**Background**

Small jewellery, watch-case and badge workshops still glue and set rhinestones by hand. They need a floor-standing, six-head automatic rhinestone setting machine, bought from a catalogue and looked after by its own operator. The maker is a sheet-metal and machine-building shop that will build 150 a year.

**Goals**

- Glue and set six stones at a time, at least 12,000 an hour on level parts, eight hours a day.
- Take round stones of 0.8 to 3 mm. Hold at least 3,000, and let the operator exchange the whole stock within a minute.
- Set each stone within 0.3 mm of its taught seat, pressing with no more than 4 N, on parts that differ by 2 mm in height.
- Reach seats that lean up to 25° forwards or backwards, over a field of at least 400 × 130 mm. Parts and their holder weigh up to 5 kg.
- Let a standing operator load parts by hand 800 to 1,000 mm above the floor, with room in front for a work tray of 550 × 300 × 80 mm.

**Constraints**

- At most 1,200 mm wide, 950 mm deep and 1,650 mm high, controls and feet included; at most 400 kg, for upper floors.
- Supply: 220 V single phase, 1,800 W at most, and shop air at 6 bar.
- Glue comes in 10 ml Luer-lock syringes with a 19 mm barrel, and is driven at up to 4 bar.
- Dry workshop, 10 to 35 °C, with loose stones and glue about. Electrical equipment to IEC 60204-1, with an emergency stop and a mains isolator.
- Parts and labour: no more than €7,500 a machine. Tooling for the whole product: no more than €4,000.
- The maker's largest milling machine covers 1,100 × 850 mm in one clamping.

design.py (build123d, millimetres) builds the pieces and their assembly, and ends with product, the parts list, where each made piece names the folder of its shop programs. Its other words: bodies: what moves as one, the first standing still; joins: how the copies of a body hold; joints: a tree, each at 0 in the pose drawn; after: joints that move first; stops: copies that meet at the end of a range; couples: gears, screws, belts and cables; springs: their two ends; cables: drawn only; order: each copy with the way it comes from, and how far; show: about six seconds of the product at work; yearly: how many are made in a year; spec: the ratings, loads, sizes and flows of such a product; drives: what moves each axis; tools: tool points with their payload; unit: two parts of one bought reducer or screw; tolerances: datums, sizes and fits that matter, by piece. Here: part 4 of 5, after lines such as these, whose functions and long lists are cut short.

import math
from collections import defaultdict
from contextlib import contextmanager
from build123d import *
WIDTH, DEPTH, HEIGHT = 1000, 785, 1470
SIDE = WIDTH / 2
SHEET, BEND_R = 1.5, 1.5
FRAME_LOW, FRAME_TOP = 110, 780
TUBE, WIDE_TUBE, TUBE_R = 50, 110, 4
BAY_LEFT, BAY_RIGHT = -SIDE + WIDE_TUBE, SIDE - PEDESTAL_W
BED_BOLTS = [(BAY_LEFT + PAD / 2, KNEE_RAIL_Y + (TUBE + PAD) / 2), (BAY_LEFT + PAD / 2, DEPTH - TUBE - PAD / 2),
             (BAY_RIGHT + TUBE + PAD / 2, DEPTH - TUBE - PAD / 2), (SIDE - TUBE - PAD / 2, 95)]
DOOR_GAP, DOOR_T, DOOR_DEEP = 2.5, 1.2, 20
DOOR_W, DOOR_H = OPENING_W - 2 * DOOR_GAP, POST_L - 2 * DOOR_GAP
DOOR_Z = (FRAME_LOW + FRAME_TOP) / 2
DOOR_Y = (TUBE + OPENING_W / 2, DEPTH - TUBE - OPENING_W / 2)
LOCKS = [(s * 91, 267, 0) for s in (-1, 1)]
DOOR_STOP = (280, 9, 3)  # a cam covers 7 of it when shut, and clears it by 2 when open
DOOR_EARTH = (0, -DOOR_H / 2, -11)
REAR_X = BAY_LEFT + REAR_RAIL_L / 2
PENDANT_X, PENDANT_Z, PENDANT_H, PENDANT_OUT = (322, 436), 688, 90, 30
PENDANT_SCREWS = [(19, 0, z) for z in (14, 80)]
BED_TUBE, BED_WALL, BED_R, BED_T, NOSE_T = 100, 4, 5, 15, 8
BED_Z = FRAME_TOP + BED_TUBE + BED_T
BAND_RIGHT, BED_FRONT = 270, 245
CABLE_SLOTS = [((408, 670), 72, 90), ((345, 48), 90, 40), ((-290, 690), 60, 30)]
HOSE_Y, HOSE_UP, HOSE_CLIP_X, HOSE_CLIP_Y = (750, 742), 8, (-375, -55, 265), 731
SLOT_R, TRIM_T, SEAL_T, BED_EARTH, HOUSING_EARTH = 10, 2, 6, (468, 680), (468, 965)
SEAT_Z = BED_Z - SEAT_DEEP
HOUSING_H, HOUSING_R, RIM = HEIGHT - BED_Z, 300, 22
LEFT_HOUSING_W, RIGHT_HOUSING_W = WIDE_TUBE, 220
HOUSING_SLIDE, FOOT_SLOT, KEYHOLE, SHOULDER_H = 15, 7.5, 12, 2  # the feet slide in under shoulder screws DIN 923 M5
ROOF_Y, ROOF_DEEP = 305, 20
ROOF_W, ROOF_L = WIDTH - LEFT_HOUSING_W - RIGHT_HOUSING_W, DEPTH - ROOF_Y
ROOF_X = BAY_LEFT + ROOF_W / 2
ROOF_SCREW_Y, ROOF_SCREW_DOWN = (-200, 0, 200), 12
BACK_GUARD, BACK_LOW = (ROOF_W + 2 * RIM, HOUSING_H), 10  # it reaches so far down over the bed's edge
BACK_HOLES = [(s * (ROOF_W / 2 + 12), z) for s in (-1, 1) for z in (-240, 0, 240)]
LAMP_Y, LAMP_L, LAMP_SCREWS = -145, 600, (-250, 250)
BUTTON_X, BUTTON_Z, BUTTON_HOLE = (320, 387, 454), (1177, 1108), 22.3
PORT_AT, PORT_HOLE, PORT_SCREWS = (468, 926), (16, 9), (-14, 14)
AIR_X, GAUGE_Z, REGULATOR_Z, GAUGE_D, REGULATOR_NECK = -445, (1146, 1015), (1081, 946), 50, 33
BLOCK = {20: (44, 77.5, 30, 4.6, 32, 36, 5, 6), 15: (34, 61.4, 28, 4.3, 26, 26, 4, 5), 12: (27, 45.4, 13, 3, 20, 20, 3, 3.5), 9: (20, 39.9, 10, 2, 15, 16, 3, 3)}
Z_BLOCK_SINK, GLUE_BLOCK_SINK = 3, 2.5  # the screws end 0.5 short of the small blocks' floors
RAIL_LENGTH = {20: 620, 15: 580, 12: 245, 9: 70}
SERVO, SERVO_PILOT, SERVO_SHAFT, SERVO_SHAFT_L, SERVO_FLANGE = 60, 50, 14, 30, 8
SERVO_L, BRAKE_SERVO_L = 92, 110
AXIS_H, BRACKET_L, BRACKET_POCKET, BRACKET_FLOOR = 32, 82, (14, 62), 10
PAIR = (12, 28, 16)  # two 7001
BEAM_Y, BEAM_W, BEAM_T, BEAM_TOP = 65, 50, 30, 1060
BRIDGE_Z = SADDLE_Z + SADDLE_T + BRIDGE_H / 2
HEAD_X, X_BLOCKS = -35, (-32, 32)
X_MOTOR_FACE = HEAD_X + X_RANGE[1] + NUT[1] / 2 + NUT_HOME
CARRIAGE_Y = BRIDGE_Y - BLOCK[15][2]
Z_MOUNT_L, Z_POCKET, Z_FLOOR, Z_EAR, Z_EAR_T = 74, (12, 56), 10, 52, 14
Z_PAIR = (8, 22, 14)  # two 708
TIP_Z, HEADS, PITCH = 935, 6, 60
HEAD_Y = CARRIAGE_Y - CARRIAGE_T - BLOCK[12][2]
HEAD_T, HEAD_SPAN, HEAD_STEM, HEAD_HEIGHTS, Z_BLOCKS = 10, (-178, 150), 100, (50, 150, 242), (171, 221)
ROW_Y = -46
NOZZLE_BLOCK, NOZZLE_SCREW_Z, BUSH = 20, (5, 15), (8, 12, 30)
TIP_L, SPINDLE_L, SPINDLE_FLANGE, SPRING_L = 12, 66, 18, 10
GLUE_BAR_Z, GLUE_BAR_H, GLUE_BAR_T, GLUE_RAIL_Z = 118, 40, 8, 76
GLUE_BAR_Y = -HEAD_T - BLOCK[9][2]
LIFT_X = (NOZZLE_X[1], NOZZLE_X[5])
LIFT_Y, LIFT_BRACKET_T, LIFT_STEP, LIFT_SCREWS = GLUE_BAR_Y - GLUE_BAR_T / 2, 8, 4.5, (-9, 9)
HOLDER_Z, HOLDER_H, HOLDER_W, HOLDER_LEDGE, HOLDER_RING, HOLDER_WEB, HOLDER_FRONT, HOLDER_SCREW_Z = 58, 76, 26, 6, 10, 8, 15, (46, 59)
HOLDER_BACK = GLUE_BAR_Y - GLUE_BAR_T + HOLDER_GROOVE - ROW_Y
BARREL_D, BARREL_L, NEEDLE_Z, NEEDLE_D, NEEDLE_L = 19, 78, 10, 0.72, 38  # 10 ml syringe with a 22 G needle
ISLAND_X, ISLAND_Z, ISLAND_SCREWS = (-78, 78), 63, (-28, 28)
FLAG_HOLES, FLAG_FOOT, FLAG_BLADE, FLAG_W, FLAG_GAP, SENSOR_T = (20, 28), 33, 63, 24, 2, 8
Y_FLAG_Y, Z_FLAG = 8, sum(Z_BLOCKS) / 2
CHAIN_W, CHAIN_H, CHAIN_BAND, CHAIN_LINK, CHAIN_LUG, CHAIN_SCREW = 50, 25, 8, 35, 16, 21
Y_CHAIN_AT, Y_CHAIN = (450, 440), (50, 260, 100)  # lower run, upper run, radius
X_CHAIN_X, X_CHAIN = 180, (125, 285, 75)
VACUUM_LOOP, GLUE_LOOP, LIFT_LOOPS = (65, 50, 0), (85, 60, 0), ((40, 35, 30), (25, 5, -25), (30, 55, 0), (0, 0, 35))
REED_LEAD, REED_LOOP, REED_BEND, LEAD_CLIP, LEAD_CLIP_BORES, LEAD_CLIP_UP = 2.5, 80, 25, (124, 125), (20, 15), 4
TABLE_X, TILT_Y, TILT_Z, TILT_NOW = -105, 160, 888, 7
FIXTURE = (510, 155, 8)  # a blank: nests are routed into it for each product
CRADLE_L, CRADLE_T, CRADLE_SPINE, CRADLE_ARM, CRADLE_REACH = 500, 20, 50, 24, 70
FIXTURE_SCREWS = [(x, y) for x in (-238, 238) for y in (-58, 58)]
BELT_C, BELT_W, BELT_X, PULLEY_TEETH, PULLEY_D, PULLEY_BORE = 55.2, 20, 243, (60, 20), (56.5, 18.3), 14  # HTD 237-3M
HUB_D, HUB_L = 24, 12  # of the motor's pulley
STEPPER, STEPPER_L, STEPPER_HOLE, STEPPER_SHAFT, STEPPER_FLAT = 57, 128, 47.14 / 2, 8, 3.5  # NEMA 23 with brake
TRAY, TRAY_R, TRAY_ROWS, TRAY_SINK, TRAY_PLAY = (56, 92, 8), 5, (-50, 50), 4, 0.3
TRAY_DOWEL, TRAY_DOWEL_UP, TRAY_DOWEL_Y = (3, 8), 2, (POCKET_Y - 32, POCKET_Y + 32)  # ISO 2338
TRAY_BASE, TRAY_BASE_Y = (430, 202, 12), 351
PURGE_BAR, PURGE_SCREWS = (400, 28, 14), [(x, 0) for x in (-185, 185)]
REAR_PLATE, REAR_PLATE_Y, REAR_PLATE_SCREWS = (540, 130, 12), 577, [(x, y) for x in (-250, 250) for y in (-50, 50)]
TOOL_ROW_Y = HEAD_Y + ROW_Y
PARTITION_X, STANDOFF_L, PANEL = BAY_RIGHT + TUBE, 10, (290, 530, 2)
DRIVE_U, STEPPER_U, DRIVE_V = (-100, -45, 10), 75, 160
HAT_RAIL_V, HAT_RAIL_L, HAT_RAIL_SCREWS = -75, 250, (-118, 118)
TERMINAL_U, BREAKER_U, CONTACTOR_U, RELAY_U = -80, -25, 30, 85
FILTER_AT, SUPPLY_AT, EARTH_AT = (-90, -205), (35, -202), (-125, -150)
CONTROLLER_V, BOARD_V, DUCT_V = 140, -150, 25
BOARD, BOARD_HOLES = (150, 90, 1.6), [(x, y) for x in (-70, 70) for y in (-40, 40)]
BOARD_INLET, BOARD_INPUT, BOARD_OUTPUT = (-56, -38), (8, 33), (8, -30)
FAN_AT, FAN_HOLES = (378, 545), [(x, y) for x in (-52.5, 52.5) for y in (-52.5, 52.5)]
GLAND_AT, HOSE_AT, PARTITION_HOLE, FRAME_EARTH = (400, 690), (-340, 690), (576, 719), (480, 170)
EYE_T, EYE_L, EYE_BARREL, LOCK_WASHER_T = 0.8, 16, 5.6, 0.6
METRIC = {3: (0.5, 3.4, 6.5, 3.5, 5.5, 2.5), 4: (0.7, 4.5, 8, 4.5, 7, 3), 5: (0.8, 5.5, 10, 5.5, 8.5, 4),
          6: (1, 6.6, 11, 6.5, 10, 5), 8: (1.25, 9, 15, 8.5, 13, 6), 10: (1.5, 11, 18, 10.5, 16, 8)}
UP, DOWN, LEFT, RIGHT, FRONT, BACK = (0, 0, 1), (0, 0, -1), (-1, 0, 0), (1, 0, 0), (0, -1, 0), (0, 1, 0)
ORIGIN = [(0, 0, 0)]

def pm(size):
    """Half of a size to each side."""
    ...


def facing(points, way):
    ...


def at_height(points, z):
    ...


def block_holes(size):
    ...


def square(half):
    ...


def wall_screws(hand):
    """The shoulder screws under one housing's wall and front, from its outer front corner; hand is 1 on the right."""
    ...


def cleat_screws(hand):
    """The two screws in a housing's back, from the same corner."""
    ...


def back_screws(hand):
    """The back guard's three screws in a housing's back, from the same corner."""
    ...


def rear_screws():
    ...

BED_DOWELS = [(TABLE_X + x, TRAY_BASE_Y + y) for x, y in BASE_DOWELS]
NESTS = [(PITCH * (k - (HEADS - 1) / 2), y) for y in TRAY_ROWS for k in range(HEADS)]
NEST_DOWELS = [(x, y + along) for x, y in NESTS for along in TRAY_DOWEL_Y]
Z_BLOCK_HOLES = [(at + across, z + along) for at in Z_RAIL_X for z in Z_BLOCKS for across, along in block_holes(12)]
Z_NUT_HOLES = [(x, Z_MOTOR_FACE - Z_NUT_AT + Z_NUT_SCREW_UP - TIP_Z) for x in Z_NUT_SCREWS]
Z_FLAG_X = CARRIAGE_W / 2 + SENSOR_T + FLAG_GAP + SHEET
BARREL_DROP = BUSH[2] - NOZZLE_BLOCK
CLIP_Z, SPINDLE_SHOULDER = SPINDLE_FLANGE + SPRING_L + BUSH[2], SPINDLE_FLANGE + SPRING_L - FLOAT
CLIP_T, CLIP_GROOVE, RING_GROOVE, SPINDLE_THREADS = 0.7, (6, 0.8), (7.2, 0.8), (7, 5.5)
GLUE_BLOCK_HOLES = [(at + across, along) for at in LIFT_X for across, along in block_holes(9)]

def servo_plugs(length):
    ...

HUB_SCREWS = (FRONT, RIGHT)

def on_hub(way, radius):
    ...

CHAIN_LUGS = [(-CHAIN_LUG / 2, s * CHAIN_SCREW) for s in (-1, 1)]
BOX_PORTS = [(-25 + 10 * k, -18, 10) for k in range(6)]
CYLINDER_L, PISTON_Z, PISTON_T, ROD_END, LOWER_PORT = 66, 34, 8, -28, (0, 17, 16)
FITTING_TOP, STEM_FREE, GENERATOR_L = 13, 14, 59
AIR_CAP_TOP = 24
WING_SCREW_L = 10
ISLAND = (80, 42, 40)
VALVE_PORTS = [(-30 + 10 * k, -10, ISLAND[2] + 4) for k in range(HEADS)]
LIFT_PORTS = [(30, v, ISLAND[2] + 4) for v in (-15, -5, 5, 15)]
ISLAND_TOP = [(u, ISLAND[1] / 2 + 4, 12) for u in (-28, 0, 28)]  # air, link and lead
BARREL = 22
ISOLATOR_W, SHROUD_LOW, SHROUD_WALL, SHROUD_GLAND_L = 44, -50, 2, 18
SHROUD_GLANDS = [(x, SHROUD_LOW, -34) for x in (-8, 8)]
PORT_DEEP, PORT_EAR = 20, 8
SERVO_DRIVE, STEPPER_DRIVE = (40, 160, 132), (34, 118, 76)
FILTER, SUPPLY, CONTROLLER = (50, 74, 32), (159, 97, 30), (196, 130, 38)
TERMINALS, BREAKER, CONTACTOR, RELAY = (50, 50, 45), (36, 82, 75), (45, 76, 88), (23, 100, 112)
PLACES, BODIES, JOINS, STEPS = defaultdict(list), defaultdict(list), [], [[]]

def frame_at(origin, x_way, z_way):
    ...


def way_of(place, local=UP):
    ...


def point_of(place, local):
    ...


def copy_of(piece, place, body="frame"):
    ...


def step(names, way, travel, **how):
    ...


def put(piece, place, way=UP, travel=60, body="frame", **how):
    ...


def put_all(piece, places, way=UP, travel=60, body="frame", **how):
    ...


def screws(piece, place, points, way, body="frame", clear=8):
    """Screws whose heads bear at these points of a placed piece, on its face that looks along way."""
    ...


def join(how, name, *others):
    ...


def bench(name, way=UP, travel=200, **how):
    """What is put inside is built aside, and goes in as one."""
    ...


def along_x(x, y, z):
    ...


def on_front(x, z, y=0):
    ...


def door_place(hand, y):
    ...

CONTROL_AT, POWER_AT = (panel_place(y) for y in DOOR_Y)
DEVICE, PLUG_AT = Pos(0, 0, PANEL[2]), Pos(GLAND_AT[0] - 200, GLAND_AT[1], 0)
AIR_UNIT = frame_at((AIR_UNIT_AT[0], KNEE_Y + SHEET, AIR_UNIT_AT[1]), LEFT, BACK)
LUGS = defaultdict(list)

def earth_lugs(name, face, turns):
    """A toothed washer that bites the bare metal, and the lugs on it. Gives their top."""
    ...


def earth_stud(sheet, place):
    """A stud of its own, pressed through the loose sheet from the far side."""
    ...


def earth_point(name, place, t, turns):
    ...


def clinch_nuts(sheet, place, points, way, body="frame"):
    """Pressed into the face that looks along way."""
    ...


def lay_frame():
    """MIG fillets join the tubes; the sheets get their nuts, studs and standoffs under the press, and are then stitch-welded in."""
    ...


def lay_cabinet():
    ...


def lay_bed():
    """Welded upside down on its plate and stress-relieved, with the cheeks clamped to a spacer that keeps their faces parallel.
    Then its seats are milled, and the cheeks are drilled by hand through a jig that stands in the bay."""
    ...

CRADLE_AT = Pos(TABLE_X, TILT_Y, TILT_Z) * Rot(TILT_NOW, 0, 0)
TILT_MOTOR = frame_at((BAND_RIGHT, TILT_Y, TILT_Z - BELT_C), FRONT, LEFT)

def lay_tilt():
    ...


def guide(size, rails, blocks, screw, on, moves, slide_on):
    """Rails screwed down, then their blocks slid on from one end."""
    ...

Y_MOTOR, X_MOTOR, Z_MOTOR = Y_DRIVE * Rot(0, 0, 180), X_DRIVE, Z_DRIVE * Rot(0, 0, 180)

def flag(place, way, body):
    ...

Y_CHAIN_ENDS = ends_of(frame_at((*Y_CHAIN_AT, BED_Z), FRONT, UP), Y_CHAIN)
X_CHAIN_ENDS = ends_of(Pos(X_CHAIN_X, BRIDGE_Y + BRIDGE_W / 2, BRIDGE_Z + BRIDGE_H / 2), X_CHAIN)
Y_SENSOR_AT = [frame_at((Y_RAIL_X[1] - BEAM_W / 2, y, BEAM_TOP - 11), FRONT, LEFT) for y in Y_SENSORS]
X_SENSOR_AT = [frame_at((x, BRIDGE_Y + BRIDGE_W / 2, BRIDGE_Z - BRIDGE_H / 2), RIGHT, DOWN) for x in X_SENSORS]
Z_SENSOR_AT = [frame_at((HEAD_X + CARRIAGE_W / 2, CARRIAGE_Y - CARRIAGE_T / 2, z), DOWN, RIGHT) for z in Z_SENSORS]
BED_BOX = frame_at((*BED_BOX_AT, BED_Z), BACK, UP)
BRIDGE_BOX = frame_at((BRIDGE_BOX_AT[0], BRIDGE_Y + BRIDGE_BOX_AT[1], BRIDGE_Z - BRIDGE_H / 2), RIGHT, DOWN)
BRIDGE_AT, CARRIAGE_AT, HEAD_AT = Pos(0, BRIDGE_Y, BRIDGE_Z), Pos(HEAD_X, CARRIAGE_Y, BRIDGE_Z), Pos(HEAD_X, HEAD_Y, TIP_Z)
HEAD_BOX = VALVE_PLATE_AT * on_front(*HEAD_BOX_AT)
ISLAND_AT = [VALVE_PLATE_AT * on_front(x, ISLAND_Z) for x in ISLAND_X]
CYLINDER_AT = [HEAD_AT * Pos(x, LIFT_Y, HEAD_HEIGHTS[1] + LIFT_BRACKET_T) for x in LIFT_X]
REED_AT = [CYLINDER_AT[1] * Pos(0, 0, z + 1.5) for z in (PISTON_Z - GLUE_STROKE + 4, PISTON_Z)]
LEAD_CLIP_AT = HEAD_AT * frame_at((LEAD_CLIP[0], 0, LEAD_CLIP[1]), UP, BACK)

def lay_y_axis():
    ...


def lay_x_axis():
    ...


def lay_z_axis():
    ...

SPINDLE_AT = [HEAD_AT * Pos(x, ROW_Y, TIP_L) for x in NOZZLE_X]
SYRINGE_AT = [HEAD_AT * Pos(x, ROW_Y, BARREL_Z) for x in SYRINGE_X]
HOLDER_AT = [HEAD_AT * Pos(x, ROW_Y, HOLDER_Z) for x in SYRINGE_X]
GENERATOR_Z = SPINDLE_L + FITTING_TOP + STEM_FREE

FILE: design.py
def lay_head():
    with bench("head", FRONT, 100):
        put("Head plate", HEAD_AT, body="head")
        rails = [HEAD_AT * on_front(x, GLUE_RAIL_Z, -HEAD_T) for x in LIFT_X]
        guide(9, rails, [GLUE_BAR_Z - GLUE_RAIL_Z], "Cap screw M3x10", "head", "glue bank", 70)
        bar = HEAD_AT * Pos(0, GLUE_BAR_Y, GLUE_BAR_Z)
        put("Glue bar", bar, FRONT, body="glue bank")
        screws("Cap screw M3x8", bar, [(x, GLUE_BLOCK_SINK - GLUE_BAR_T, z) for x, z in GLUE_BLOCK_HOLES], FRONT, "glue bank")
        put_all("Rod nut", [bar * Pos(x, -GLUE_BAR_T / 2, GLUE_BAR_H / 2) for x in LIFT_X], UP, 30, "glue bank")
        for x, cylinder in zip(LIFT_X, CYLINDER_AT):
            bracket = HEAD_AT * Pos(x, 0, HEAD_HEIGHTS[1])
            put("Cylinder bracket", bracket, body="head")
            screws("Cap screw M4x16", bracket, [(u, -HEAD_T / 2, LIFT_BRACKET_T) for u in LIFT_SCREWS], UP, "head")
            put("Nose nut", bracket * Pos(0, LIFT_Y, LIFT_STEP - 4), FRONT, 30, "head")
            name, _ = step([copy_of("Lift cylinder", cylinder, "head"), copy_of("Piston rod", cylinder, "glue bank")], UP, 40)
        for reed in REED_AT:
            join("clamp", put("Reed switch", reed, UP, 80, "head"), name)
        put("Lead clip", LEAD_CLIP_AT, BACK, 20, "head")
        screws("Cap screw M3x8", LEAD_CLIP_AT, [(0, 0, 2)], UP, "head")
        for k, holder in enumerate(HOLDER_AT, 1):
            with bench(f"holder {k}", FRONT, 60):
                join("press", put("Syringe holder", holder, body="glue bank"), put("Needle guide", holder, DOWN, 15, "glue bank"))
            screws("Cap screw M4x10", holder, [(0, HOLDER_BACK - HOLDER_WEB + METRIC[4][3], z) for z in HOLDER_SCREW_Z], FRONT, "glue bank")
        for k, spindle in enumerate(SPINDLE_AT, 1):
            body, block_at = f"nozzle {k}", spindle * Pos(0, 0, SPINDLE_FLANGE + SPRING_L)
            name = put("Nozzle block", block_at, FRONT, body="head")
            screws("Cap screw M4x16", block_at, [(0, -ROW_Y, BARREL_DROP + z) for z in NOZZLE_SCREW_Z], BACK, "head")
            # The bush is pressed in on a sizing mandrel, which leaves its bore at 8 H7.
            join("press", put("Nozzle bush", block_at, UP, 35, "head"), name)
            put("Nozzle spring", spindle * Pos(0, 0, SPINDLE_FLANGE), DOWN, 20, "head")
            name = put("Nozzle spindle", spindle, DOWN, 60, body)
            join("snap", put("Nozzle clip", spindle * Pos(0, 0, CLIP_Z), FRONT, 15, body), name)
            put("Nozzle seal", spindle * Pos(0, 0, RING_GROOVE[1] / 2), DOWN, 10, body)
            put("Nozzle tip", spindle * Pos(0, 0, -TIP_L), DOWN, 15, body)
            fitting = put("Push fitting", spindle * Pos(0, 0, SPINDLE_L), UP, 15, body)
            join("press", put("Vacuum stem", spindle * Pos(0, 0, SPINDLE_L + FITTING_TOP - 10), UP, 15, body), fitting)
    screws("Cap screw M3x10", HEAD_AT, [(x, Z_BLOCK_SINK - HEAD_T, z) for x, z in Z_BLOCK_HOLES], FRONT, "head")
    screws("Cap screw M5x20", HEAD_AT, [(x, -HEAD_T, z) for x, z in Z_NUT_HOLES], FRONT, "head")
    flag(HEAD_AT * frame_at((Z_FLAG_X, -HEAD_T - SHEET, Z_FLAG), LEFT, FRONT), UP, "head")
    for k, spindle in enumerate(SPINDLE_AT, 1):
        join("press", put("Vacuum generator", spindle * Pos(0, 0, GENERATOR_Z), UP, 15, f"nozzle {k}"), f"Vacuum stem-{k}")
    for k, place in enumerate(SYRINGE_AT, 1):
        with bench(f"syringe {k}", UP, 130):
            barrel, needle = put("Syringe", place, body="glue bank"), put("Glue needle", place, DOWN, 15, "glue bank")
        cap = put("Air cap", place * Pos(0, 0, BARREL_L), UP, 15, "glue bank", turn={"at": point_of(place, (0, 0, BARREL_L)), "axis": UP, "angle": 90})
        join("press", barrel, needle, cap)
    wing = on_front(0, HOLDER_H - HOLDER_RING / 2, -BARREL_D / 2 - WING_SCREW_L)
    put_all("Wing screw", [holder * wing for holder in HOLDER_AT], FRONT, 15, "glue bank")


def lay_table():
    for piece, y, size, holes in (("Purge bar", TOOL_ROW_Y, PURGE_BAR, PURGE_SCREWS), ("Rear plate", REAR_PLATE_Y, REAR_PLATE, REAR_PLATE_SCREWS)):
        put(piece, Pos(TABLE_X, y, BED_Z))
        screws("Cap screw M5x16", Pos(TABLE_X, y, BED_Z), at_height(holes, size[2] - METRIC[5][3]), UP)
    join("press", "Bed plate-1", *put_all("Dowel 8x16", [Pos(x, y, BED_Z - BED_T) for x, y in BED_DOWELS], UP, 20))
    base = Pos(TABLE_X, TRAY_BASE_Y, SEAT_Z)
    with bench("tray carrier", UP, 20):
        carrier = put("Tray base", base)
        join("press", carrier, *put_all("Dowel 3x8", [base * Pos(x, y, TRAY_BASE[2] - TRAY_SINK + TRAY_DOWEL_UP - TRAY_DOWEL[1]) for x, y in NEST_DOWELS], UP, 20))
    join("rests", carrier, "Bed plate-1")
    for piece, nests in (("Green stone tray", NESTS[:HEADS]), ("Grey stone tray", NESTS[HEADS:])):
        for tray in put_all(piece, [base * Pos(x, y, TRAY_BASE[2] - TRAY_SINK) for x, y in nests], UP, 20):
            join("rests", tray, carrier)
    put_all("Hose clip", [Pos(x, HOSE_CLIP_Y, BED_Z) for x in HOSE_CLIP_X], UP, 20)
    screws("Button screw M4x8", Pos(0, HOSE_CLIP_Y, BED_Z), [(x, 0, 3) for x in HOSE_CLIP_X], UP)
    screws("Cap screw M5x12", earth_lugs("bed", Pos(*BED_EARTH, BED_Z), (180, 0)), ORIGIN, UP)
    plate = CRADLE_AT * Pos(0, 0, CRADLE_T / 2)
    put("Fixture plate", plate, way_of(plate), 30, "cradle")
    screws("Countersunk screw M5x16", plate, at_height(FIXTURE_SCREWS, FIXTURE[2]), UP, "cradle")


def lay_housing(hand):
    """TIG corner welds, dressed flush; then the controls go in. The housing is lowered onto the bed a little outboard, slid in under
    the shoulder screws, and locked from behind. For service the switch bodies come off their operators, and stay on their leads."""
    side, width = ("Right", RIGHT_HOUSING_W) if hand > 0 else ("Left", LEFT_HOUSING_W)
    at, rim_x = Pos(hand * SIDE, 0, BED_Z), hand * (SIDE - width) - (SHEET if hand < 0 else 0)
    earth = on_front(*HOUSING_EARTH, DEPTH)
    put_all("Shoulder screw", [at * Pos(x, y) for holes in wall_screws(hand) for x, y in holes], UP, 15)
    with bench(f"{side.lower()} housing", None, path=[(hand * HOUSING_SLIDE, 0, 0), (0, 0, 600)]):
        strip = put(f"{side} wrap", at)
        clinch_nuts(strip, at, [(x, y - SHEET, z) for x, y, z in back_screws(hand)], FRONT)
        if hand > 0:
            earth_stud(strip, earth)
        join("weld", put(f"{side} wall", at, (hand, 0, 0)), strip)
        with bench(f"{side.lower()} rim", (-hand, 0, 0), 60):
            rim = put("Housing rim", along_x(rim_x, 0, BED_Z))
            nuts = [frame_at((hand * (SIDE - width + SHEET), ROOF_Y + ROOF_L / 2 + y, HEIGHT - ROOF_SCREW_DOWN), BACK, (hand, 0, 0)) for y in ROOF_SCREW_Y]
            join("press", rim, *put_all("Clinch nut", nuts, (hand, 0, 0), 10))
        join("weld", rim, strip)
        if hand > 0:
            earth_point("housing", earth, SHEET, (180,))
            lay_controls()
        else:
            for z in GAUGE_Z:
                join("press", *step([copy_of(piece, on_front(AIR_X, z)) for piece in ("Gauge", "Gauge dial")], FRONT, 40))
            put_all("Gauge nut", [on_front(AIR_X, z, SHEET + 6) for z in GAUGE_Z], BACK, 40)
            for z in REGULATOR_Z:
                join("press", *step([copy_of(piece, on_front(AIR_X, z, SHEET)) for piece in ("Regulator", "Regulator knob")], BACK, 90))
            put_all("Regulator nut", [on_front(AIR_X, z) for z in REGULATOR_Z], FRONT, 50)
    screws("Button screw M6x12", at, cleat_screws(hand), BACK)


def contact_place(x, z):
    """The upper row reaches the foot of the rolled shoulder, where the collar bears on its top edge."""
    radius, rise = HOUSING_R - SHEET, max(z + 15 - (HEIGHT - HOUSING_R), 0)
    return on_front(x, z, HOUSING_R - math.sqrt(radius ** 2 - rise ** 2))


CONTACTS_AT = [contact_place(x, z) for z in BUTTON_Z for x in BUTTON_X if (x, z) != (BUTTON_X[0], BUTTON_Z[1])]
ISOLATOR_AT, USB_AT = on_front(BUTTON_X[0], BUTTON_Z[1], SHEET), on_front(*PORT_AT, SHEET)


def lay_controls():
    top, lower = BUTTON_Z
    put_all("Legend plate", [on_front(x, top) for x in BUTTON_X], FRONT, 10)
    for cap, x in zip(("Red button", "Green button", "Yellow button"), BUTTON_X):
        step([copy_of(piece, on_front(x, top, -1.5)) for piece in ("Button bezel", cap)], FRONT, 25)
    for pieces, x in zip((("Isolator plate", "Isolator knob"), ("Stop collar", "Stop mushroom"), ("Selector bezel", "Selector knob")), BUTTON_X):
        step([copy_of(piece, on_front(x, lower)) for piece in pieces], FRONT, 25)
    put_all("Contact block", CONTACTS_AT, BACK, 25)
    join("clamp", put("Isolator switch", ISOLATOR_AT, BACK, 25), put("Isolator shroud", ISOLATOR_AT, BACK, 50))
    put("USB socket", USB_AT, BACK, 25)
    screws("Button screw M3x8", USB_AT, [(x, 0, SHEET) for x in PORT_SCREWS], UP)


ROOF_AT = Pos(ROOF_X, ROOF_Y + ROOF_L / 2, HEIGHT)


def lay_covers():
    lay_housing(-1)
    lay_housing(1)
    with bench("roof", UP, 60):
        put("Roof", ROOF_AT)
        put("Lamp", ROOF_AT * Pos(0, LAMP_Y, -SHEET), DOWN)
        screws("Button screw M4x8", ROOF_AT, [(x, LAMP_Y, 0) for x in LAMP_SCREWS], UP)
    for hand in (-1, 1):
        heads = facing([(hand * (ROOF_W / 2 - SHEET), y, -ROOF_SCREW_DOWN) for y in ROOF_SCREW_Y], (-hand, 0, 0))
        put_all("Button screw M4x8", [ROOF_AT * head for head in heads], None, path=[(-15 * hand, 0, 0), (0, 0, -60)])
    for piece, x, hand in zip(("Left pendant bracket", "Right pendant bracket"), PENDANT_X, (1, -1)):
        put(piece, Pos(x, 0, PENDANT_Z), FRONT)
        screws("Button screw M4x8", Pos(x, -SHEET, PENDANT_Z), [(hand * u, 0, z) for u, _, z in PENDANT_SCREWS], FRONT)
    panel = frame_at((REAR_X, DEPTH, DOOR_Z), LEFT, BACK)
    put("Rear panel", panel, BACK)
    screws("Button screw M5x16", panel, at_height(rear_screws(), SHEET), UP)
    back = frame_at((ROOF_X, DEPTH, BED_Z + HOUSING_H / 2 - BACK_LOW), LEFT, BACK)
    put("Back guard", back, BACK)
    screws("Button screw M4x8", back, at_height(BACK_HOLES, SHEET), UP)


def lay_doors():
    """The cams are set against the stops while the frame is still open at the top."""
    for hand in (-1, 1):
        for k, y in enumerate(DOOR_Y):
            door, out = door_place(hand, y), (hand, 0, 0)
            sill = {"at": point_of(door, (0, -DOOR_H / 2, 0)), "axis": (0, hand, 0), "angle": 10}
            with bench(f"{'right' if hand > 0 else 'left'} door {k + 1}", None, path=[(0, 0, 10), (60 * hand, 0, 0)], turn=sill):
                leaf = put("Door", door)
                if hand > 0:  # these two cover the electrics
                    earth = door * frame_at(DOOR_EARTH, RIGHT, BACK)
                    earth_stud(leaf, earth)
                    earth_point("doors", earth, DOOR_T, (90,))
                put_all("Lock barrel", [door * Pos(lock) for lock in LOCKS], out, 35)
                put_all("Lock nut", [door * Pos(lock) * Pos(0, 0, -DOOR_T - 3) for lock in LOCKS], (-hand, 0, 0), 35)
            put_all("Lock cam", [door * Pos(lock) * Pos(0, 0, -DOOR_DEEP - DOOR_STOP[2]) for lock in LOCKS], (-hand, 0, 0), 100 if hand < 0 else 40)


BODIES["frame"] = []
lay_frame()
lay_cabinet()
lay_doors()
with bench("bed"):
    lay_bed()
    lay_tilt()
screws("Cap screw M10x130", Pos(0, 0, BED_Z), at_height(BED_BOLTS, 0), UP)
lay_table()
lay_y_axis()
lay_x_axis()
lay_z_axis()
lay_head()
lay_covers()


# ================================================================ cables and air lines
POWER, ENCODER, SIGNAL, MAINS, LOW_VOLT, EARTH, HOSE, CLEAR = ("#e8701a rubber", "#5a3f8f rubber", "grey rubber", "black rubber", "#2a4fb0 rubber", "green rubber",
                                                               "#3f8fe0 plastic", "#e4ecf0 plastic")
CABLES = []
UNDER_BED, ON_BED = FRAME_TOP - TUBE - 10, BED_Z + HOSE_UP


def lead_through(d, finish, stops):
    """Each stop is a body, a point on it and the way that the lead runs there."""
    CABLES.append({"d": d, "finish": finish, "through": [[body, [round(v, 1) for v in at], [round(v, 3) for v in Vector(way).normalized()]] for body, at, way in stops]})


def cable(d, finish, *runs, bend=None):
    """Each run is a body and the corners that it holds; between two runs the cable hangs free."""
    through = []
    for body, *corners in runs:
        points = [Vector(corner) for corner in corners]
        legs = [b - a for a, b in zip(points, points[1:])]
        room = [leg.length * (0.9 if k in (0, len(legs) - 1) and len(legs) > 1 else 0.48) for k, leg in enumerate(legs)]
        stops = [(points[0], legs[0])]
        for k, (before, after) in enumerate(zip(legs, legs[1:])):
            reach = min((bend or 4 * d) * math.tan(math.radians(before.get_angle(after)) / 2) + 1, *room[k:k + 2])
            stops += [(points[k + 1] - before.normalized() * reach, before), (points[k + 1] + after.normalized() * reach, after)]
        stops.append((points[-1], legs[-1]))
        through += [(body, at, way) for at, way in stops]
    lead_through(d, finish, through)


def piercings(z):
    """Where the fixed leads pass a height, and their diameters."""
    for lead in CABLES:
        for (body, a, _), (other, b, _) in zip(lead["through"], lead["through"][1:]):
            if body == other == "frame" and min(a[2], b[2]) < z <= max(a[2], b[2]):
                nearer = min(a, b, key=lambda point: abs(point[2] - z))
                yield nearer[:2], lead["d"]


def on(place, *points):
    return [point_of(place, point) for point in points]


def to(start, *moves):
    """Corners from a start; each move names only what changes."""
    corners = [tuple(start)]
    for move in moves:
        corners.append(tuple(move.get(axis, value) for axis, value in zip("xyz", corners[-1])))
    return corners


def power(*points):
    return on(POWER_AT * DEVICE, *points)


def control(*points):
    return on(CONTROL_AT * DEVICE, *points)


def controller_input(k):
    """Down into a terminal along the controller's top."""
    return to(*control((-90 + 13 * k, CONTROLLER_V + CONTROLLER[1] / 2, CONTROLLER[2] / 2)), {"z": UNDER_BED - 20})[::-1]


def drive_top(u, w):
    case = STEPPER_DRIVE if u == STEPPER_U else SERVO_DRIVE
    return to(*power((u, DRIVE_V + case[1] / 2 + 8, case[2] - w)), {"z": UNDER_BED})


def relay_top(w):
    """Out of the safety relay, along the duct and up between the two plates."""
    return power((88, HAT_RAIL_V + RELAY[1] / 2, w), (88, DUCT_V, w), (-165, DUCT_V, w + 22), (-165, 255, w + 22))


def board_plug(at):
    return control(*[(at[0], BOARD_V + at[1], STANDOFF_L - PANEL[2] + BOARD[2] + up) for up in (0, 50)])


def in_chain(ends, lane, layer):
    """Where a lead enters and leaves the two end links: four lanes, in two layers."""
    across, high = 8 * (lane - 1.5), CHAIN_H / 2 + 4.2 * layer
    return on(ends[0], (-CHAIN_LUG, across, high), (CHAIN_LINK, across, high)), on(ends[1], (CHAIN_LINK, -across, high), (-CHAIN_LUG, -across, high))


def lay_mains():
    terminals, breaker, contactor, relay = (HAT_RAIL_V + size[1] / 2 for size in (TERMINALS, BREAKER, CONTACTOR, RELAY))
    below, drive_low = (lambda top: 2 * HAT_RAIL_V - top), DRIVE_V - SERVO_DRIVE[1] / 2 - 8
    filter_top, supply_top = FILTER_AT[1] + FILTER[1] / 2, SUPPLY_AT[1] + SUPPLY[1] / 2
    cable(8, MAINS, ("frame", *to(point_of(PLUG_AT, (0, 0, 13)), {"x": GLAND_AT[0]}, {"z": 300}), *power((-88, -145, 88), (-88, -145, 20), (-88, below(terminals), 20))))
    for k, (u, top, w) in enumerate(((-88, terminals, 22), (-22, breaker, 40))):  # sheathed leads to the isolator and back
        x, y, _ = point_of(ISOLATOR_AT, SHROUD_GLANDS[k])
        riser = to(*power((-180 - 10 * k, DUCT_V, 70)), {"z": UNDER_BED - 35}, {"y": y}, {"x": x, "z": FRAME_TOP - 15}, {"z": BUTTON_Z[1] - ISOLATOR_W / 2})
        cable(6, MAINS, ("frame", *power((u, top, w), (u, DUCT_V, w)), *riser))
    cable(5, MAINS, ("frame", *power((-30, below(breaker), 20), (-30, -140, 20), (-75, -140, 20), (-75, filter_top, 20))))
    cable(5, MAINS, ("frame", *power((FILTER_AT[0] + FILTER[0] / 2, -205, 18), (SUPPLY_AT[0] - SUPPLY[0] / 2, -205, 18))))
    cable(5, MAINS, ("frame", *power((-75, -225, FILTER[2]), (-75, -225, 52), (22, -170, 52), (22, below(contactor), 52))))
    for u, w in ((-110, 64), (-44, 74), (0, 84)):  # through the contactor to each servo drive
        cable(5, MAINS, ("frame", *power((44, contactor, w - 30), (44, DUCT_V, w - 30), (u, DUCT_V, w), (u, drive_low, w))))

    # 24 V
    cable(4, LOW_VOLT, ("frame", *power((44, supply_top, 22), (44, below(contactor), 22))))
    cable(4, LOW_VOLT, ("frame", *power((22, contactor, 14), (22, DUCT_V, 14), (66, DUCT_V, 55), (66, DRIVE_V - STEPPER_DRIVE[1] / 2 - 8, 55))))
    cable(3, LOW_VOLT, ("frame", *power((RELAY_U, supply_top, 20), (RELAY_U, below(relay), 20))))
    for v in (HAT_RAIL_V + 20, HAT_RAIL_V - 20):  # the contactor's coil, and its mirror contact
        cable(3, LOW_VOLT, ("frame", *power((RELAY_U - RELAY[0] / 2, v, 45), (CONTACTOR_U + CONTACTOR[0] / 2, v, 45))))
    for k, (u, w) in enumerate(((-110, 78), (-44, 88), (0, 70))):  # quick stop and safe torque off, to each servo drive
        cable(4, LOW_VOLT, ("frame", *power((88, relay, 14 + 6 * k), (88, DUCT_V + 8, 14 + 6 * k), (u, DUCT_V + 8, w), (u, drive_low, w))))
    for k, finish in enumerate(("red rubber", MAINS)):
        fan = to((FAN_AT[0] + 35, FAN_AT[1] + 52 + 4 * k, FRAME_LOW + 25), {"z": FRAME_LOW + 60})
        cable(2, finish, ("frame", *fan, *power((21 + 4 * k, -275, 20), (21 + 4 * k, SUPPLY_AT[1] - SUPPLY[1] / 2, 20))))
    feed = power((0, -160, SUPPLY[2]), (0, -160, 105))
    cable(5, LOW_VOLT, ("frame", *feed, *control((88, -120, 105), (88, -70, 22), (88, CONTROLLER_V - CONTROLLER[1] / 2, 22))))
    cable(5, LOW_VOLT, ("frame", *power((10, -175, SUPPLY[2]), (10, -175, 70)), *board_plug(BOARD_INLET)[::-1]))

    # Signals inside the cabinet
    cable(6, SIGNAL, ("frame", *board_plug(BOARD_INPUT), *control((0, -55, 22), (0, CONTROLLER_V - CONTROLLER[1] / 2, 22))))
    for k, u in enumerate((*DRIVE_U, STEPPER_U)):
        edge = CONTROLLER_V + 50 - 12 * k
        cable(5, SIGNAL, ("frame", *control((CONTROLLER[0] / 2, edge, 20), (160, edge, 20)), *power((-150, 255, 20 + 7 * k)), *drive_top(u, 36 if u == STEPPER_U else 62)[::-1]))
    switch, dump = (to(point_of(AIR_UNIT, (u, -14, 32)), {"z": PARTITION_HOLE[1] - 40}, {"x": BAY_RIGHT - 60, "y": PARTITION_HOLE[0] + side, "z": PARTITION_HOLE[1]}, {"x": PARTITION_X + 32})
                    for u, side in ((-40, -4), (50, 4)))
    cable(5, SIGNAL, ("frame", *switch, *controller_input(14)))
    cable(5, LOW_VOLT, ("frame", *dump, *power((110, 274, 20), (110, DUCT_V, 20), (88, DUCT_V, 34), (88, relay, 34))))
    cable(4, SIGNAL, ("frame", *relay_top(46), *controller_input(10)))


def lay_earth():
    """From the earth terminals to the power plate and frame, to the bed and the housing with the isolator, and to both right doors."""
    def lug(name, k=0):
        return on(LUGS[name][k], *[(0, EYE_L + out, EYE_BARREL / 2) for out in (0, 14)])

    def terminal(u, w, down):
        """Up into the terminal block from below."""
        return power(*[(u, HAT_RAIL_V - TERMINALS[1] / 2 - d, w) for d in (down, 0)])

    cable(3, EARTH, ("frame", *lug("plate"), *terminal(-100, 12, 12)))
    down = to(*power((EARTH_AT[0], -200, 25)), {"z": FRAME_EARTH[1] + 25}, {"y": FRAME_EARTH[0] + 60, "z": FRAME_EARTH[1]})
    cable(3, EARTH, ("frame", *lug("plate", 1), *down, *lug("frame")[::-1]))
    end = terminal(-70, 27, 31)
    cable(3, EARTH, ("frame", *lug("bed")[:1], *to(lug("bed")[1], {"z": BED_Z + 30}, {"x": 424, "y": 690}, {"z": end[0][2]}, {"y": end[0][1]}), *end))
    cable(3, EARTH, ("frame", *lug("bed", 1), (BED_EARTH[0], DEPTH - 30, BED_Z + 12), *lug("housing")[::-1]))
    for k, u in enumerate((-78, -62)):  # each has slack to set its door down beside the machine
        start, end = lug("doors", k), terminal(u, 27, 14)
        cable(3, EARTH, ("frame", start[0], *to(start[1], {"x": 440, "z": 200}, {"y": end[0][1] - 70}, {"z": end[0][2]}, {"y": end[0][1]}), *end))


def lay_panel_leads():
    (slot_x, slot_y), _, _ = CABLE_SLOTS[1]
    for k, place in enumerate(CONTACTS_AT):
        start = on(place, (15, 0, -34), (33, 0, -34)) if k < len(BUTTON_X) else on(place, (0, -20, -34))  # the upper row's leads pass beside the lower row
        down = start[:-1] + to(start[-1], {"z": BUTTON_Z[1] - 75}, {"x": slot_x - 5 + 7 * k, "y": slot_y - 10, "z": BED_Z + 40}, {"z": UNDER_BED - 20})
        if k in (2, 3):  # the yellow reset button and the stop button's two channels go to the safety relay
            cable(5, SIGNAL, ("frame", *down, *relay_top(34 + 12 * k)[::-1]))
        else:
            cable(4, SIGNAL, ("frame", *down, *controller_input(k)))
    cable(4, MAINS, ("frame", *to(point_of(USB_AT, (0, 0, -PORT_DEEP)), {"y": slot_y}, {"x": slot_x + 35}, {"z": UNDER_BED - 20}), *controller_input(3)))
    lamp = to(point_of(ROOF_AT, (LAMP_L / 2, LAMP_Y, -14)), {"x": 260}, {"x": 272, "z": HEIGHT - 38}, {"x": SIDE - 20}, {"y": DEPTH - 15}, {"z": BED_Z + 40}, {"x": 436, "y": 700}, {"z": UNDER_BED})
    cable(4, LOW_VOLT, ("frame", *lamp, *controller_input(13)))
    for d, finish, side, w in ((6, POWER, 10, 8), (5, ENCODER, -10, 22)):
        cable(d, finish, ("frame", *drive_top(STEPPER_U, w), *to(point_of(TILT_MOTOR, (side, 0, -STEPPER_L)), {"x": BAND_RIGHT + STEPPER_L + 28}, {"z": UNDER_BED})[::-1]))


def lay_sensor_leads():
    for k, (y_at, x_at, z_at) in enumerate(zip(Y_SENSOR_AT, X_SENSOR_AT, Z_SENSOR_AT)):
        tail, port = ((0, -18, SENSOR_T / 2), (0, -28 - 4 * k, SENSOR_T / 2)), lambda n: (BOX_PORTS[n], (BOX_PORTS[n][0], -38, 10))
        box = on(BED_BOX, *port(k + 2))[::-1]
        cable(3, MAINS, ("frame", *to(point_of(y_at, tail[0]), {"z": BEAM_TOP - 45 - 4 * k}, {"y": box[0][1]}, {"x": box[0][0]}), *box))
        cable(3, MAINS, ("gantry", *on(x_at, *tail), *on(BRIDGE_BOX, *port(k))[::-1]))
        box = on(HEAD_BOX, *port(k))[::-1]
        cable(3, MAINS, ("carriage", *to(point_of(z_at, tail[0]), {"y": HEAD_Y + 5}, {"z": box[0][2]}), *box))
    for k, (reed, bore) in enumerate(zip(REED_AT, LEAD_CLIP_BORES)):  # the U rolls through all of Z
        above, clip = on(LEAD_CLIP_AT, *[(up, bore, LEAD_CLIP_UP) for up in (20, 0)])
        below, port = on(HEAD_BOX, (BOX_PORTS[k + 3][0], -26, 10), BOX_PORTS[k + 3])
        loop = to(clip, {"z": clip[2] - REED_LOOP + 8 * k}, {"x": port[0], "y": port[1]}, {"z": clip[2]})
        cable(REED_LEAD, MAINS, ("head", *to(point_of(reed, (12.6, 10, 2.5)), {"y": clip[1] + 4 * k}), above, *loop), ("carriage", below, port), bend=REED_BEND)
    cable(5, SIGNAL, ("frame", *to(point_of(BED_BOX, BOX_PORTS[5]), {"x": 392}, {"z": UNDER_BED}), *controller_input(11)))


def lay_axis_leads():
    """From the cabinet up through the bed, through the Y chain to the gantry, and through the X chain to the carriage."""
    def to_gantry(source, lane, layer, riser=True):
        fixed, moving = in_chain(Y_CHAIN_ENDS, lane, layer)
        x, _, z = fixed[0]
        up = to((x - 28, 654 + 6 * layer, UNDER_BED), {"z": z}, {"y": 600}, {"x": x, "y": 520}) if riser else [(x, source[-1][1], z)]
        return ("frame", *source, *up, fixed[1]), ["gantry", moving[0], (x, 692 - 5 * layer, moving[0][2])]

    def to_carriage(source, lane, layer, riser=True):
        first, gantry = to_gantry(source, lane, layer, riser)
        fixed, moving = in_chain(X_CHAIN_ENDS, lane, layer)
        _, y, z = fixed[0]
        gantry += to(gantry.pop(), {"z": z}, {"x": 370, "y": y + 66}, {"x": X_CHAIN_X - 48}, {"y": y})
        return first, [*gantry, fixed[1]], moving[0]

    def plug_of(place, length, k, across=0, out=12):
        return point_of(place, (across, SERVO / 2 + out, servo_plugs(length)[k]))

    for k, (d, finish, w, dip) in enumerate(((7, POWER, 10, 10), (6, ENCODER, 36, 0))):
        cable(d, finish, ("frame", *drive_top(DRIVE_U[0], w), *to(plug_of(Y_MOTOR, SERVO_L, k), {"z": BED_Z + 110}, {"y": 686 + 16 * k, "z": BED_Z + 40}, {"z": UNDER_BED})[::-1]))
        first, gantry = to_gantry(drive_top(DRIVE_U[1], w), 3 * k, 1)
        plug = to(plug_of(X_MOTOR, SERVO_L, k, 11, 6), {"z": BRIDGE_Z + 85 - 10 * k})[::-1]
        cable(d, finish, first, [*gantry, (*gantry[-1][:2], plug[0][2]), *plug])
        first, gantry, out = to_carriage(drive_top(DRIVE_U[2], w), 3 * k, -1)
        cable(d, finish, first, gantry, ("carriage", *to(out, {"x": HEAD_X - 8, "z": out[2] - dip}), plug_of(Z_MOTOR, BRAKE_SERVO_L, k)))
    first, gantry = to_gantry(controller_input(12)[::-1], 2, 1)
    port = point_of(BRIDGE_BOX, BOX_PORTS[5])
    cable(5, SIGNAL, first, [*gantry[:-1], *to(gantry[-1], {"z": BRIDGE_Z + 25}, {"x": X_MOTOR_FACE + SERVO_L + 20}, {"z": port[2]}, {"x": port[0]}), port])

    vacuum, glue = ([point_of(island, port) for port in ISLAND_TOP] for island in ISLAND_AT)
    first, gantry, out = to_carriage([*board_plug(BOARD_OUTPUT), *control((175, -184, 115), (175, UNDER_BED - DOOR_Z, 115))], 2, -1)
    cable(8, SIGNAL, first, gantry, ("carriage", *to(out, {"x": vacuum[1][0]}, {"y": vacuum[1][1]}), vacuum[1]))
    cable(5, SIGNAL, ("carriage", *to(vacuum[2], {"z": vacuum[2][2] + 18}, {"y": CARRIAGE_Y + 22}, {"x": glue[1][0]}, {"y": glue[1][1]}), glue[1]))
    cable(4, SIGNAL, ("carriage", *on(ISLAND_AT[1], (ISLAND[0] / 2, 0, 10), (ISLAND[0] / 2 + 18, 0, 10)), *on(HEAD_BOX, (48, 0, 10), (32, 0, 10))))

    # Air: from the lower regulator to the ejectors and cylinders, from the upper one to the glue
    for k, (z, layer) in enumerate(zip(REGULATOR_Z, (1, -1))):
        across = to((AIR_X - 12, SHEET + 42, z - 12), {"y": 66}, {"x": -SIDE + 26 + 7 * k, "z": z - 34}, {"z": ON_BED}, {"y": HOSE_Y[k]}, {"x": HOSE_CLIP_X[-1] + 60})
        first, gantry, out = to_carriage(across[:2] + across[3:] if k else across, 1, layer, False)
        port = vacuum[0] if k else glue[2]
        way = to(out, {"x": port[0]}, {"y": port[1]}) if k else to(out, {"x": HEAD_X - 18}, {"z": out[2] + 55}, {"x": port[0]}, {"y": port[1]})
        cable(6, HOSE, first, gantry, ("carriage", *way, port))

    for ends, bodies in ((Y_CHAIN_ENDS, ("frame", "gantry")), (X_CHAIN_ENDS, ("gantry", "carriage"))):
        for across in pm(CHAIN_W - CHAIN_BAND):
            for high in (CHAIN_H / 2 + k * CHAIN_BAND for k in (-1, 0, 1)):
                near, far = (CHAIN_LINK + d for d in (0, 4))
                cable(CHAIN_BAND, "black plastic", (bodies[0], *on(ends[0], *[(x, across, high) for x in (near, far)])), (bodies[1], *on(ends[1], *[(x, -across, high) for x in (far, near)])))

def lay_air():
    inlet, outlet = on(AIR_UNIT, (-80, -32, 32), (80, -32, 32))
    cable(8, HOSE, ("frame", *to((*HOSE_AT, 50), {"z": 300}, {"x": inlet[0] + 45, "y": inlet[1]}, {"z": inlet[2]}), inlet))
    (slot_x, slot_y), _, _ = CABLE_SLOTS[2]
    glue_z, air_z = REGULATOR_Z
    cable(6, HOSE, ("frame", *to(outlet, {"x": outlet[0] - 35}, {"z": 660}, {"x": slot_x, "y": slot_y}, {"z": ON_BED}, {"x": AIR_X - 14}, {"y": 110}, {"x": AIR_X, "y": 72, "z": air_z}, {"y": SHEET + 42})))
    cable(6, HOSE, ("frame", *to((AIR_X - 20, 32, air_z), {"x": AIR_X - 42}, {"z": glue_z}, {"x": AIR_X - 20})))
    for z, dial in zip(REGULATOR_Z, GAUGE_Z):
        cable(4, HOSE, ("frame", *to((AIR_X + 10, SHEET + 42, z + 12), {"y": 58}, {"x": AIR_X, "z": dial}, {"y": 28})))

    def tube(island, port, body, end, rise, loop):
        """Polyurethane 4 x 2.5. With Z and the glue bank right down it has 25 or more to spare."""
        start, (ahead, under, aside) = point_of(island, port), loop
        crown, slant = ((start[0] + end[0]) / 2 + aside, TOOL_ROW_Y - ahead, start[2] - under), (end[0] - start[0], 0, end[2] + rise - start[2])
        lead_through(4, CLEAR, [("carriage", start, FRONT), ("carriage", point_of(island, (*port[:2], port[2] + 20)), FRONT), ("carriage", crown, slant),
                                (body, (*end[:2], end[2] + rise), DOWN), (body, end, DOWN)])

    for k, port in enumerate(VALVE_PORTS):
        tube(ISLAND_AT[0], port, f"nozzle {k + 1}", point_of(SPINDLE_AT[k], (0, 0, GENERATOR_Z + GENERATOR_L)), 8, VACUUM_LOOP)
        tube(ISLAND_AT[1], port, "glue bank", point_of(SYRINGE_AT[k], (0, 0, BARREL_L + AIR_CAP_TOP)), 8, GLUE_LOOP)
    for k, cylinder in enumerate(CYLINDER_AT):
        tube(ISLAND_AT[0], LIFT_PORTS[2 * k], "head", point_of(cylinder, LOWER_PORT), 50, LIFT_LOOPS[2 * k])
        tube(ISLAND_AT[0], LIFT_PORTS[2 * k + 1], "head", point_of(cylinder, (0, 0, CYLINDER_L + 16)), 8, LIFT_LOOPS[2 * k + 1])


lay_mains()
lay_earth()
lay_panel_leads()
lay_sensor_leads()
lay_axis_leads()
lay_air()

# ================================================================ materials and bought pieces
STEEL, SHEET_STEEL, ALUMINIUM = "mild steel S235", "steel DC01", "aluminium 6061-T6"
WHITE, BLACK, ANODISED = "#e9e7dc paint", "#262a38 paint", "aluminium"


def made(material, finish, *names):
    return {name: {"folder": name.lower().replace(" ", "_"), "material": material, "finish": finish} for name in names}


def bought(name, finish, material, grams, threads=(), **more):
    return {"bought": name, "finish": finish, "material": material, "grams": grams, **({"threads": list(threads)} if threads else {}), **more}


def thread(d, start, end, male=False, pitch=None):
    return {"male": male, "d": d, "pitch": pitch or METRIC[d][0], "from": start, "to": end}


def axial(d, start, end, male=False, pitch=None):
    return [thread(d, (0, 0, start), (0, 0, end), male, pitch)]


def threads_at(points, m, start, end):
    return [thread(m, (x, y, start), (x, y, end)) for x, y in points]


def both_rings(piece, name, grams):
    return {f"{piece} {side} ring": bought(name, "steel", "bearing steel 100Cr6", share * grams) for side, share in (("outer", 0.7), ("inner", 0.3))}


SERVO_400 = "AC servo motor 400 W 220 V, 1.27 N m rated, 3.8 N m peak, 3000 rpm, 60 mm flange, with 17-bit encoder"
SERVO_200 = "AC servo motor 200 W 220 V, 0.64 N m rated, 1.9 N m peak, 3000 rpm, 60 mm flange, with 17-bit encoder and 24 V brake 1.3 N m"
STEPPER_57 = "closed-loop stepper motor NEMA 23, 24 V 4 A, 2 N m, shaft 8 x 35 with two flats, with multi-turn absolute encoder and spring-applied 24 V brake 2 N m"
CYLINDER = "pneumatic cylinder, bore 16, stroke 20, with magnet, and flow controls with pilot check valves"
BALL_SCREW = {"Y": "ball screw 1620 with nut, 16 mm, lead 20", "X": "ball screw 1610 with nut, 16 mm, lead 10", "Z": "ball screw 1210 with nut, 12 mm, lead 10"}
GUIDES = {20: ("HGR20", "HGH20CA", 1370, 300), 15: ("HGR15", "HGH15CA", 840, 180), 12: ("MGN12", "MGN12H", 160, 54), 9: ("MGN9", "MGN9H", 27, 26)}
BUTTON, SELECTOR, STOP, ISOLATOR = "22 mm push button operator", "22 mm selector operator", "22 mm emergency stop button, 40 mm mushroom", "22 mm rotary isolator handle"
REGULATOR, GAUGE = "panel air regulator, 0 to 6 bar", "panel pressure gauge 50 mm, 0 to 10 bar"
CHAINS = {axis: f"cable chain 19 x 38, radius {radius}, {round(lower + upper + math.pi * radius, -1):.0f} long, with both end brackets and strain relief"
          for axis, (lower, upper, radius) in (("Y", Y_CHAIN), ("X", X_CHAIN))}
OPERATOR_THREAD = axial(BARREL, 0, -18, True, 1)

PIECES = {
    **made(STEEL, WHITE, "Left leg", "Left rail", "Left post", "Corner leg", "Side rail", "Door post", "Cross rail", "Shelf rail", "Rear rail", "Foot plate",
           "Bed pad", "Door stop", "Door pin"),
    **made(SHEET_STEEL, WHITE, "Pedestal leg", "Shelf", "Knee wall", "Partition", "Cabinet floor", "Door", "Rear panel", "Left pendant bracket",
           "Right pendant bracket", "Left wall", "Right wall", "Left wrap", "Right wrap", "Housing rim", "Roof"),
    **made(STEEL, BLACK, "Bed plate", "Bed side tube", "Bed rear tube", "Bed cross tube", "Bed sleeve", "Left nose", "Right nose", "Left cheek", "Right cheek", "Bed cleat"),
    **made(SHEET_STEEL, BLACK, "Belt guard", "Guard skirt", "Z cover", "Coupling lid"),
    **made(ALUMINIUM, ANODISED, "Left side plate", "Right side plate", "Cradle", "Rear plate", "Beam post", "Guide beam", "Drive beam", "Saddle", "Motor bracket",
           "Bearing cap", "End support", "Y nut bracket", "Bridge", "Carriage", "Yoke", "Z mount", "Z cap", "Z nut block", "Head plate", "Nozzle block", "Glue bar",
           "Syringe holder", "Cylinder bracket"),
    **made(ALUMINIUM, "black anodised aluminium", "Tray base"),
    **made("aluminium 5052-H32", ANODISED, "Chain plate", "Valve plate"),
    **made(SHEET_STEEL, "zinc steel", "Sensor flag"),
    **made("galvanised steel DX51D", "zinc steel", "Power plate", "Control plate"),
    **made("steel C45", "blackened steel", "Idle trunnion", "Drive trunnion"),
    **made("phenolic laminate", "#f5820f plastic", "Fixture plate"),
    **made("acetal (POM)", "black plastic", "Purge bar"),
    **made("brass C360", "brass", "Nozzle tip", "Needle guide"),
    **made("stainless steel 303", "stainless steel", "Nozzle spindle"),
    **made("stainless steel 304", "stainless steel", "Nozzle spring"),
    **made("FR4", "green plastic", "Interface board"),
    **made("acetal (POM)", "#9dbb92 plastic", "Green stone tray"),
    **made("acetal (POM)", "#8d949c plastic", "Grey stone tray"),
    **made(SHEET_STEEL, WHITE, "Pedestal cap", "Back guard"),
    # Screws "with thread lock" come with a pre-applied patch: they are short, and sit on what turns or shakes.
    **{name: {"bought": f"{standard} {name.split()[-1]}", "finish": "blackened steel" if kind == "Cap screw" else "zinc steel"}
       for kind, standard in (("Cap screw", "ISO4762"), ("Button screw", "ISO7380"), ("Countersunk screw", "ISO10642"), ("Set screw", "ISO4026"), ("Dowel", "ISO2338"))
       for name in PLACES if name.startswith(kind)},
    **{name: {"bought": standard} for name, standard in (
        ("Foot nut", "ISO4032 M16"), ("Foot washer", "ISO7089 M16"), ("Nut M5", "ISO4032 M5"), ("Rod nut", "ISO4035 M5"), ("Plate standoff", "STANDOFF M5x10"), ("Board standoff", "STANDOFF M3x10"),
        ("Stud", "STUD M5x16"), ("Earth stud", "STUD M5x16"), ("Clinch nut", "CLINCH M4"), ("Nozzle clip", "DIN6799 6"), ("Screw clip", "DIN6799 8"), ("Nozzle seal", "ORING 5x1"), ("Gland", "GLAND M16"),
        ("End bearing outer ring", "BEARING 6000"), ("End bearing inner ring", "BEARING 6000"), ("Tilt bearing outer ring", "BEARING 6001"), ("Tilt bearing inner ring", "BEARING 6001"))},
    **{f"Rail {size}": bought(f"profile rail {rail}, {RAIL_LENGTH[size]} long", "dark grey steel", "bearing steel 100Cr6", grams) for size, (rail, _, grams, _) in GUIDES.items()},
    **{f"Block {size}": bought(f"linear guide block {name} with wipers", "steel", "bearing steel 100Cr6", grams, threads_at(block_holes(size), BLOCK[size][6], BLOCK[size][2], BLOCK[size][2] - BLOCK[size][7]))
       for size, (_, name, _, grams) in GUIDES.items()},
    "Servo motor": bought(SERVO_400, "black paint", "aluminium", 1150),
    "Servo motor shaft": bought(SERVO_400, "steel", "steel", 60),
    "Brake motor": bought(SERVO_200, "black paint", "aluminium", 1200),
    "Brake motor shaft": bought(SERVO_200, "steel", "steel", 60),
    "Coupling": bought("disc coupling with clamp hubs, 14 to 10, 6 N m", "aluminium", "aluminium", 55),
    "Z coupling": bought("disc coupling with clamp hubs, 14 to 6, 6 N m", "aluminium", "aluminium", 58),
    "Y ball screw": bought(BALL_SCREW["Y"], "steel", "steel", 830, axial(PAIR[0], 49, BRACKET_L - PAIR[2], True, 1)),
    "X ball screw": bought(BALL_SCREW["X"], "steel", "steel", 610, axial(PAIR[0], 49, BRACKET_L - PAIR[2], True, 1)),
    "Z ball screw": bought(BALL_SCREW["Z"], "steel", "steel", 170, axial(Z_PAIR[0], 47, Z_MOUNT_L - Z_PAIR[2], True, 1)),
    **{f"{axis} ball nut": bought(name, "steel", "steel", 140 if axis == "Z" else 220) for axis, name in BALL_SCREW.items()},
    **both_rings("Thrust pair", "angular contact ball bearing pair 7001 DB, 12 x 28 x 16, sealed", 44),
    **both_rings("Z thrust pair", "angular contact ball bearing pair 708 DB, 8 x 22 x 14, sealed", 24),
    "Lock nut M12": bought("bearing lock nut M12 x 1 with collar and locking screw", "blackened steel", "steel", 15, axial(12, 0, 12, pitch=1)),
    "Lock nut M8": bought("bearing lock nut M8 x 1 with collar and locking screw", "blackened steel", "steel", 7, axial(8, 0, 10, pitch=1)),
    "Buffer": bought("urethane buffer ring 27 x 18 x 12", "#d8a531 plastic", "rubber", 5),
    "Z buffer": bought("urethane buffer ring 22 x 14 x 12", "#d8a531 plastic", "rubber", 3),
    "Tilt buffer": bought("urethane buffer sleeve 14 x 8 x 12", "#d8a531 plastic", "rubber", 1.5),
    "Tilt motor": bought(STEPPER_57, "black paint", "steel", 1600, threads_at(square(STEPPER_HOLE), 4, 0, -10)),
    "Tilt motor shaft": bought(STEPPER_57, "steel", "steel", 21),
    "Cradle pulley": bought("timing pulley HTD 3M, 60 teeth, bore 14", "aluminium", "aluminium", 150, [thread(5, (0, PULLEY_D[0] / 2, 0), (0, PULLEY_BORE / 2, 0))]),
    "Motor pulley": bought("timing pulley HTD 3M, 20 teeth, bore 8, with hub, without flanges", "steel", "steel", 72,
                           [thread(4, on_hub(way, HUB_D / 2), on_hub(way, STEPPER_SHAFT / 2)) for way in HUB_SCREWS]),
    "Tilt belt": bought("timing belt HTD 237-3M, 20 wide", "black rubber", "rubber", 12),
    # The grams are those of the end links; the links between them weigh about 0.4 kg a chain.
    **{f"{axis} chain fixed end": bought(name, "black plastic", "PA6", 17) for axis, name in CHAINS.items()},
    **{f"{axis} chain moving end": bought(name, "black plastic", "PA6", 18, threads_at(CHAIN_LUGS, 4, 0, 7)) for axis, name in CHAINS.items()},
    "Shoulder screw": bought("shoulder screw DIN 923 M5 x 2", "zinc steel", "steel", 3.5, axial(5, 0, -7, True)),
    "Earth lock washer": bought("toothed lock washer DIN 6798 A 5.3", "zinc steel", "steel", 0.3),
    "Earth lug": bought("crimp ring terminal M5 for 2.5 mm2, earth lug", "nickel", "copper", 1),
    "Rivet nut": bought("flush rivet nut M5, knurled, grip 0.5 to 3", "zinc steel", "steel", 2, axial(5, -6, -12)),
    "Spring pin": bought("spring pin ISO 8752 4 x 20", "blackened steel", "steel", 1.3),
    "Hose clip": bought("twin clip for 6 mm tubes", "black plastic", "PA6", 2),
    "Lead clip": bought("twin clip for 2.5 mm leads", "black plastic", "PA6", 1),
    "Nose nut": bought("mounting nut M10 x 1 for a pen cylinder", "zinc steel", "steel", 3, axial(10, 0, 4, pitch=1)),
    "Partition grommet": bought("oval rubber grommet 30 x 14 for sheet of 1.5", "black rubber", "rubber", 2),
    **{f"{slot} slot trim": bought("rubber edge trim for plate of 15, cut to length", "black rubber", "rubber", grams) for slot, grams in (("Rear", 16), ("Panel", 13), ("Hose", 9))},
    **{f"{slot} slot seal": bought("flame-retardant foam sheet 6, cut to size and slit for the leads", "dark grey rubber", "foam", grams) for slot, grams in (("Rear", 4), ("Panel", 2), ("Hose", 1))},
    "Mains plug": bought("moulded mains plug 250 V 10 A, earthed, on its cord", "black plastic", "PVC", 40),
    "Proximity switch": bought("inductive proximity switch 24 V, 4 mm, home or limit", "#2d5fa8 plastic", "ABS", 12),
    "Sensor box": bought("sensor distribution box, five M8 sockets, 24 V", "#e0c020 plastic", "PA6", 45),
    "Lift cylinder": bought(CYLINDER, "stainless steel", "stainless steel", 55, axial(10, 0, -8, True, 1)),
    "Piston rod": bought(CYLINDER, "chrome", "stainless steel", 15, axial(5, ROD_END + 15, ROD_END, True)),
    "Reed switch": bought("reed switch 24 V with band clamp", "black plastic", "PA6", 4),
    "Nozzle bush": bought("sintered bronze bush 8 x 12 x 30", "bronze", "sintered bronze", 13),
    "Push fitting": bought("push-in fitting M5 for 4 mm tube, with sealing washer", "nickel", "brass", 4, axial(5, 0, -4, True)),
    "Vacuum stem": bought("nylon tube 4 x 2.5", "white plastic", "PA6", 0.3),
    "Vacuum generator": bought("inline vacuum ejector, nozzle 0.5, push-in ports", "white plastic", "PBT", 7),
    "Syringe": bought("dispensing syringe 10 ml, Luer lock", "#e8ecee plastic", "PP", 6),
    "Glue needle": bought("blunt stainless dispensing needle 22 G x 1.5 inch, Luer hub", "#2a5fd0 plastic", "PP", 0.5),
    "Air cap": bought("syringe air adapter 10 ml, bayonet, with seal", "#10906a plastic", "acetal", 5),
    "Wing screw": bought("wing screw DIN 316 M4 x 10", "stainless steel", "stainless steel", 3, axial(4, 0, -WING_SCREW_L, True)),
    "Vacuum valve island": bought("valve island, six 3/2 and one 5/2 solenoid valves, 24 V 1 W each", "light grey plastic", "aluminium", 300, threads_at([(u, 0) for u in ISLAND_SCREWS], 4, 0, 8)),
    "Glue valve island": bought("valve island, six 3/2 solenoid valves, 24 V 1 W each", "light grey plastic", "aluminium", 270, threads_at([(u, 0) for u in ISLAND_SCREWS], 4, 0, 8)),
    "Air unit": bought("air preparation unit: shut-off valve, filter-regulator, 24 V dump valve and pressure switch", "light grey paint", "aluminium", 900),
    "Regulator": bought(REGULATOR, "light grey paint", "aluminium", 150, axial(REGULATOR_NECK, 0, 11, True, 1.5)),
    "Regulator knob": bought(REGULATOR, "#34406a plastic", "acetal", 12),
    "Regulator nut": bought("panel ring nut M33 x 1.5", "#d4606e plastic", "PA6", 4, axial(REGULATOR_NECK, 0, 8, pitch=1.5)),
    "Gauge": bought(GAUGE, "chrome", "steel", 70, axial(GAUGE_D, 0, -22, True, 1.5)),
    "Gauge dial": bought(GAUGE, "white plastic", "aluminium", 8),
    "Gauge nut": bought("panel ring nut M50 x 1.5", "black plastic", "PA6", 5, axial(GAUGE_D, 0, 6, pitch=1.5)),
    "Legend plate": bought("legend plate holder for 22 mm buttons", "black plastic", "ABS", 2),
    "Button bezel": bought(BUTTON, "chrome", "zinc", 25, OPERATOR_THREAD),
    **{f"{colour} button": bought(BUTTON, finish, "PC", 4) for colour, finish in (("Red", "#d43a4e plastic"), ("Green", "#168a8c plastic"), ("Yellow", "#f2c21a plastic"))},
    "Selector bezel": bought(SELECTOR, "chrome", "zinc", 25, OPERATOR_THREAD),
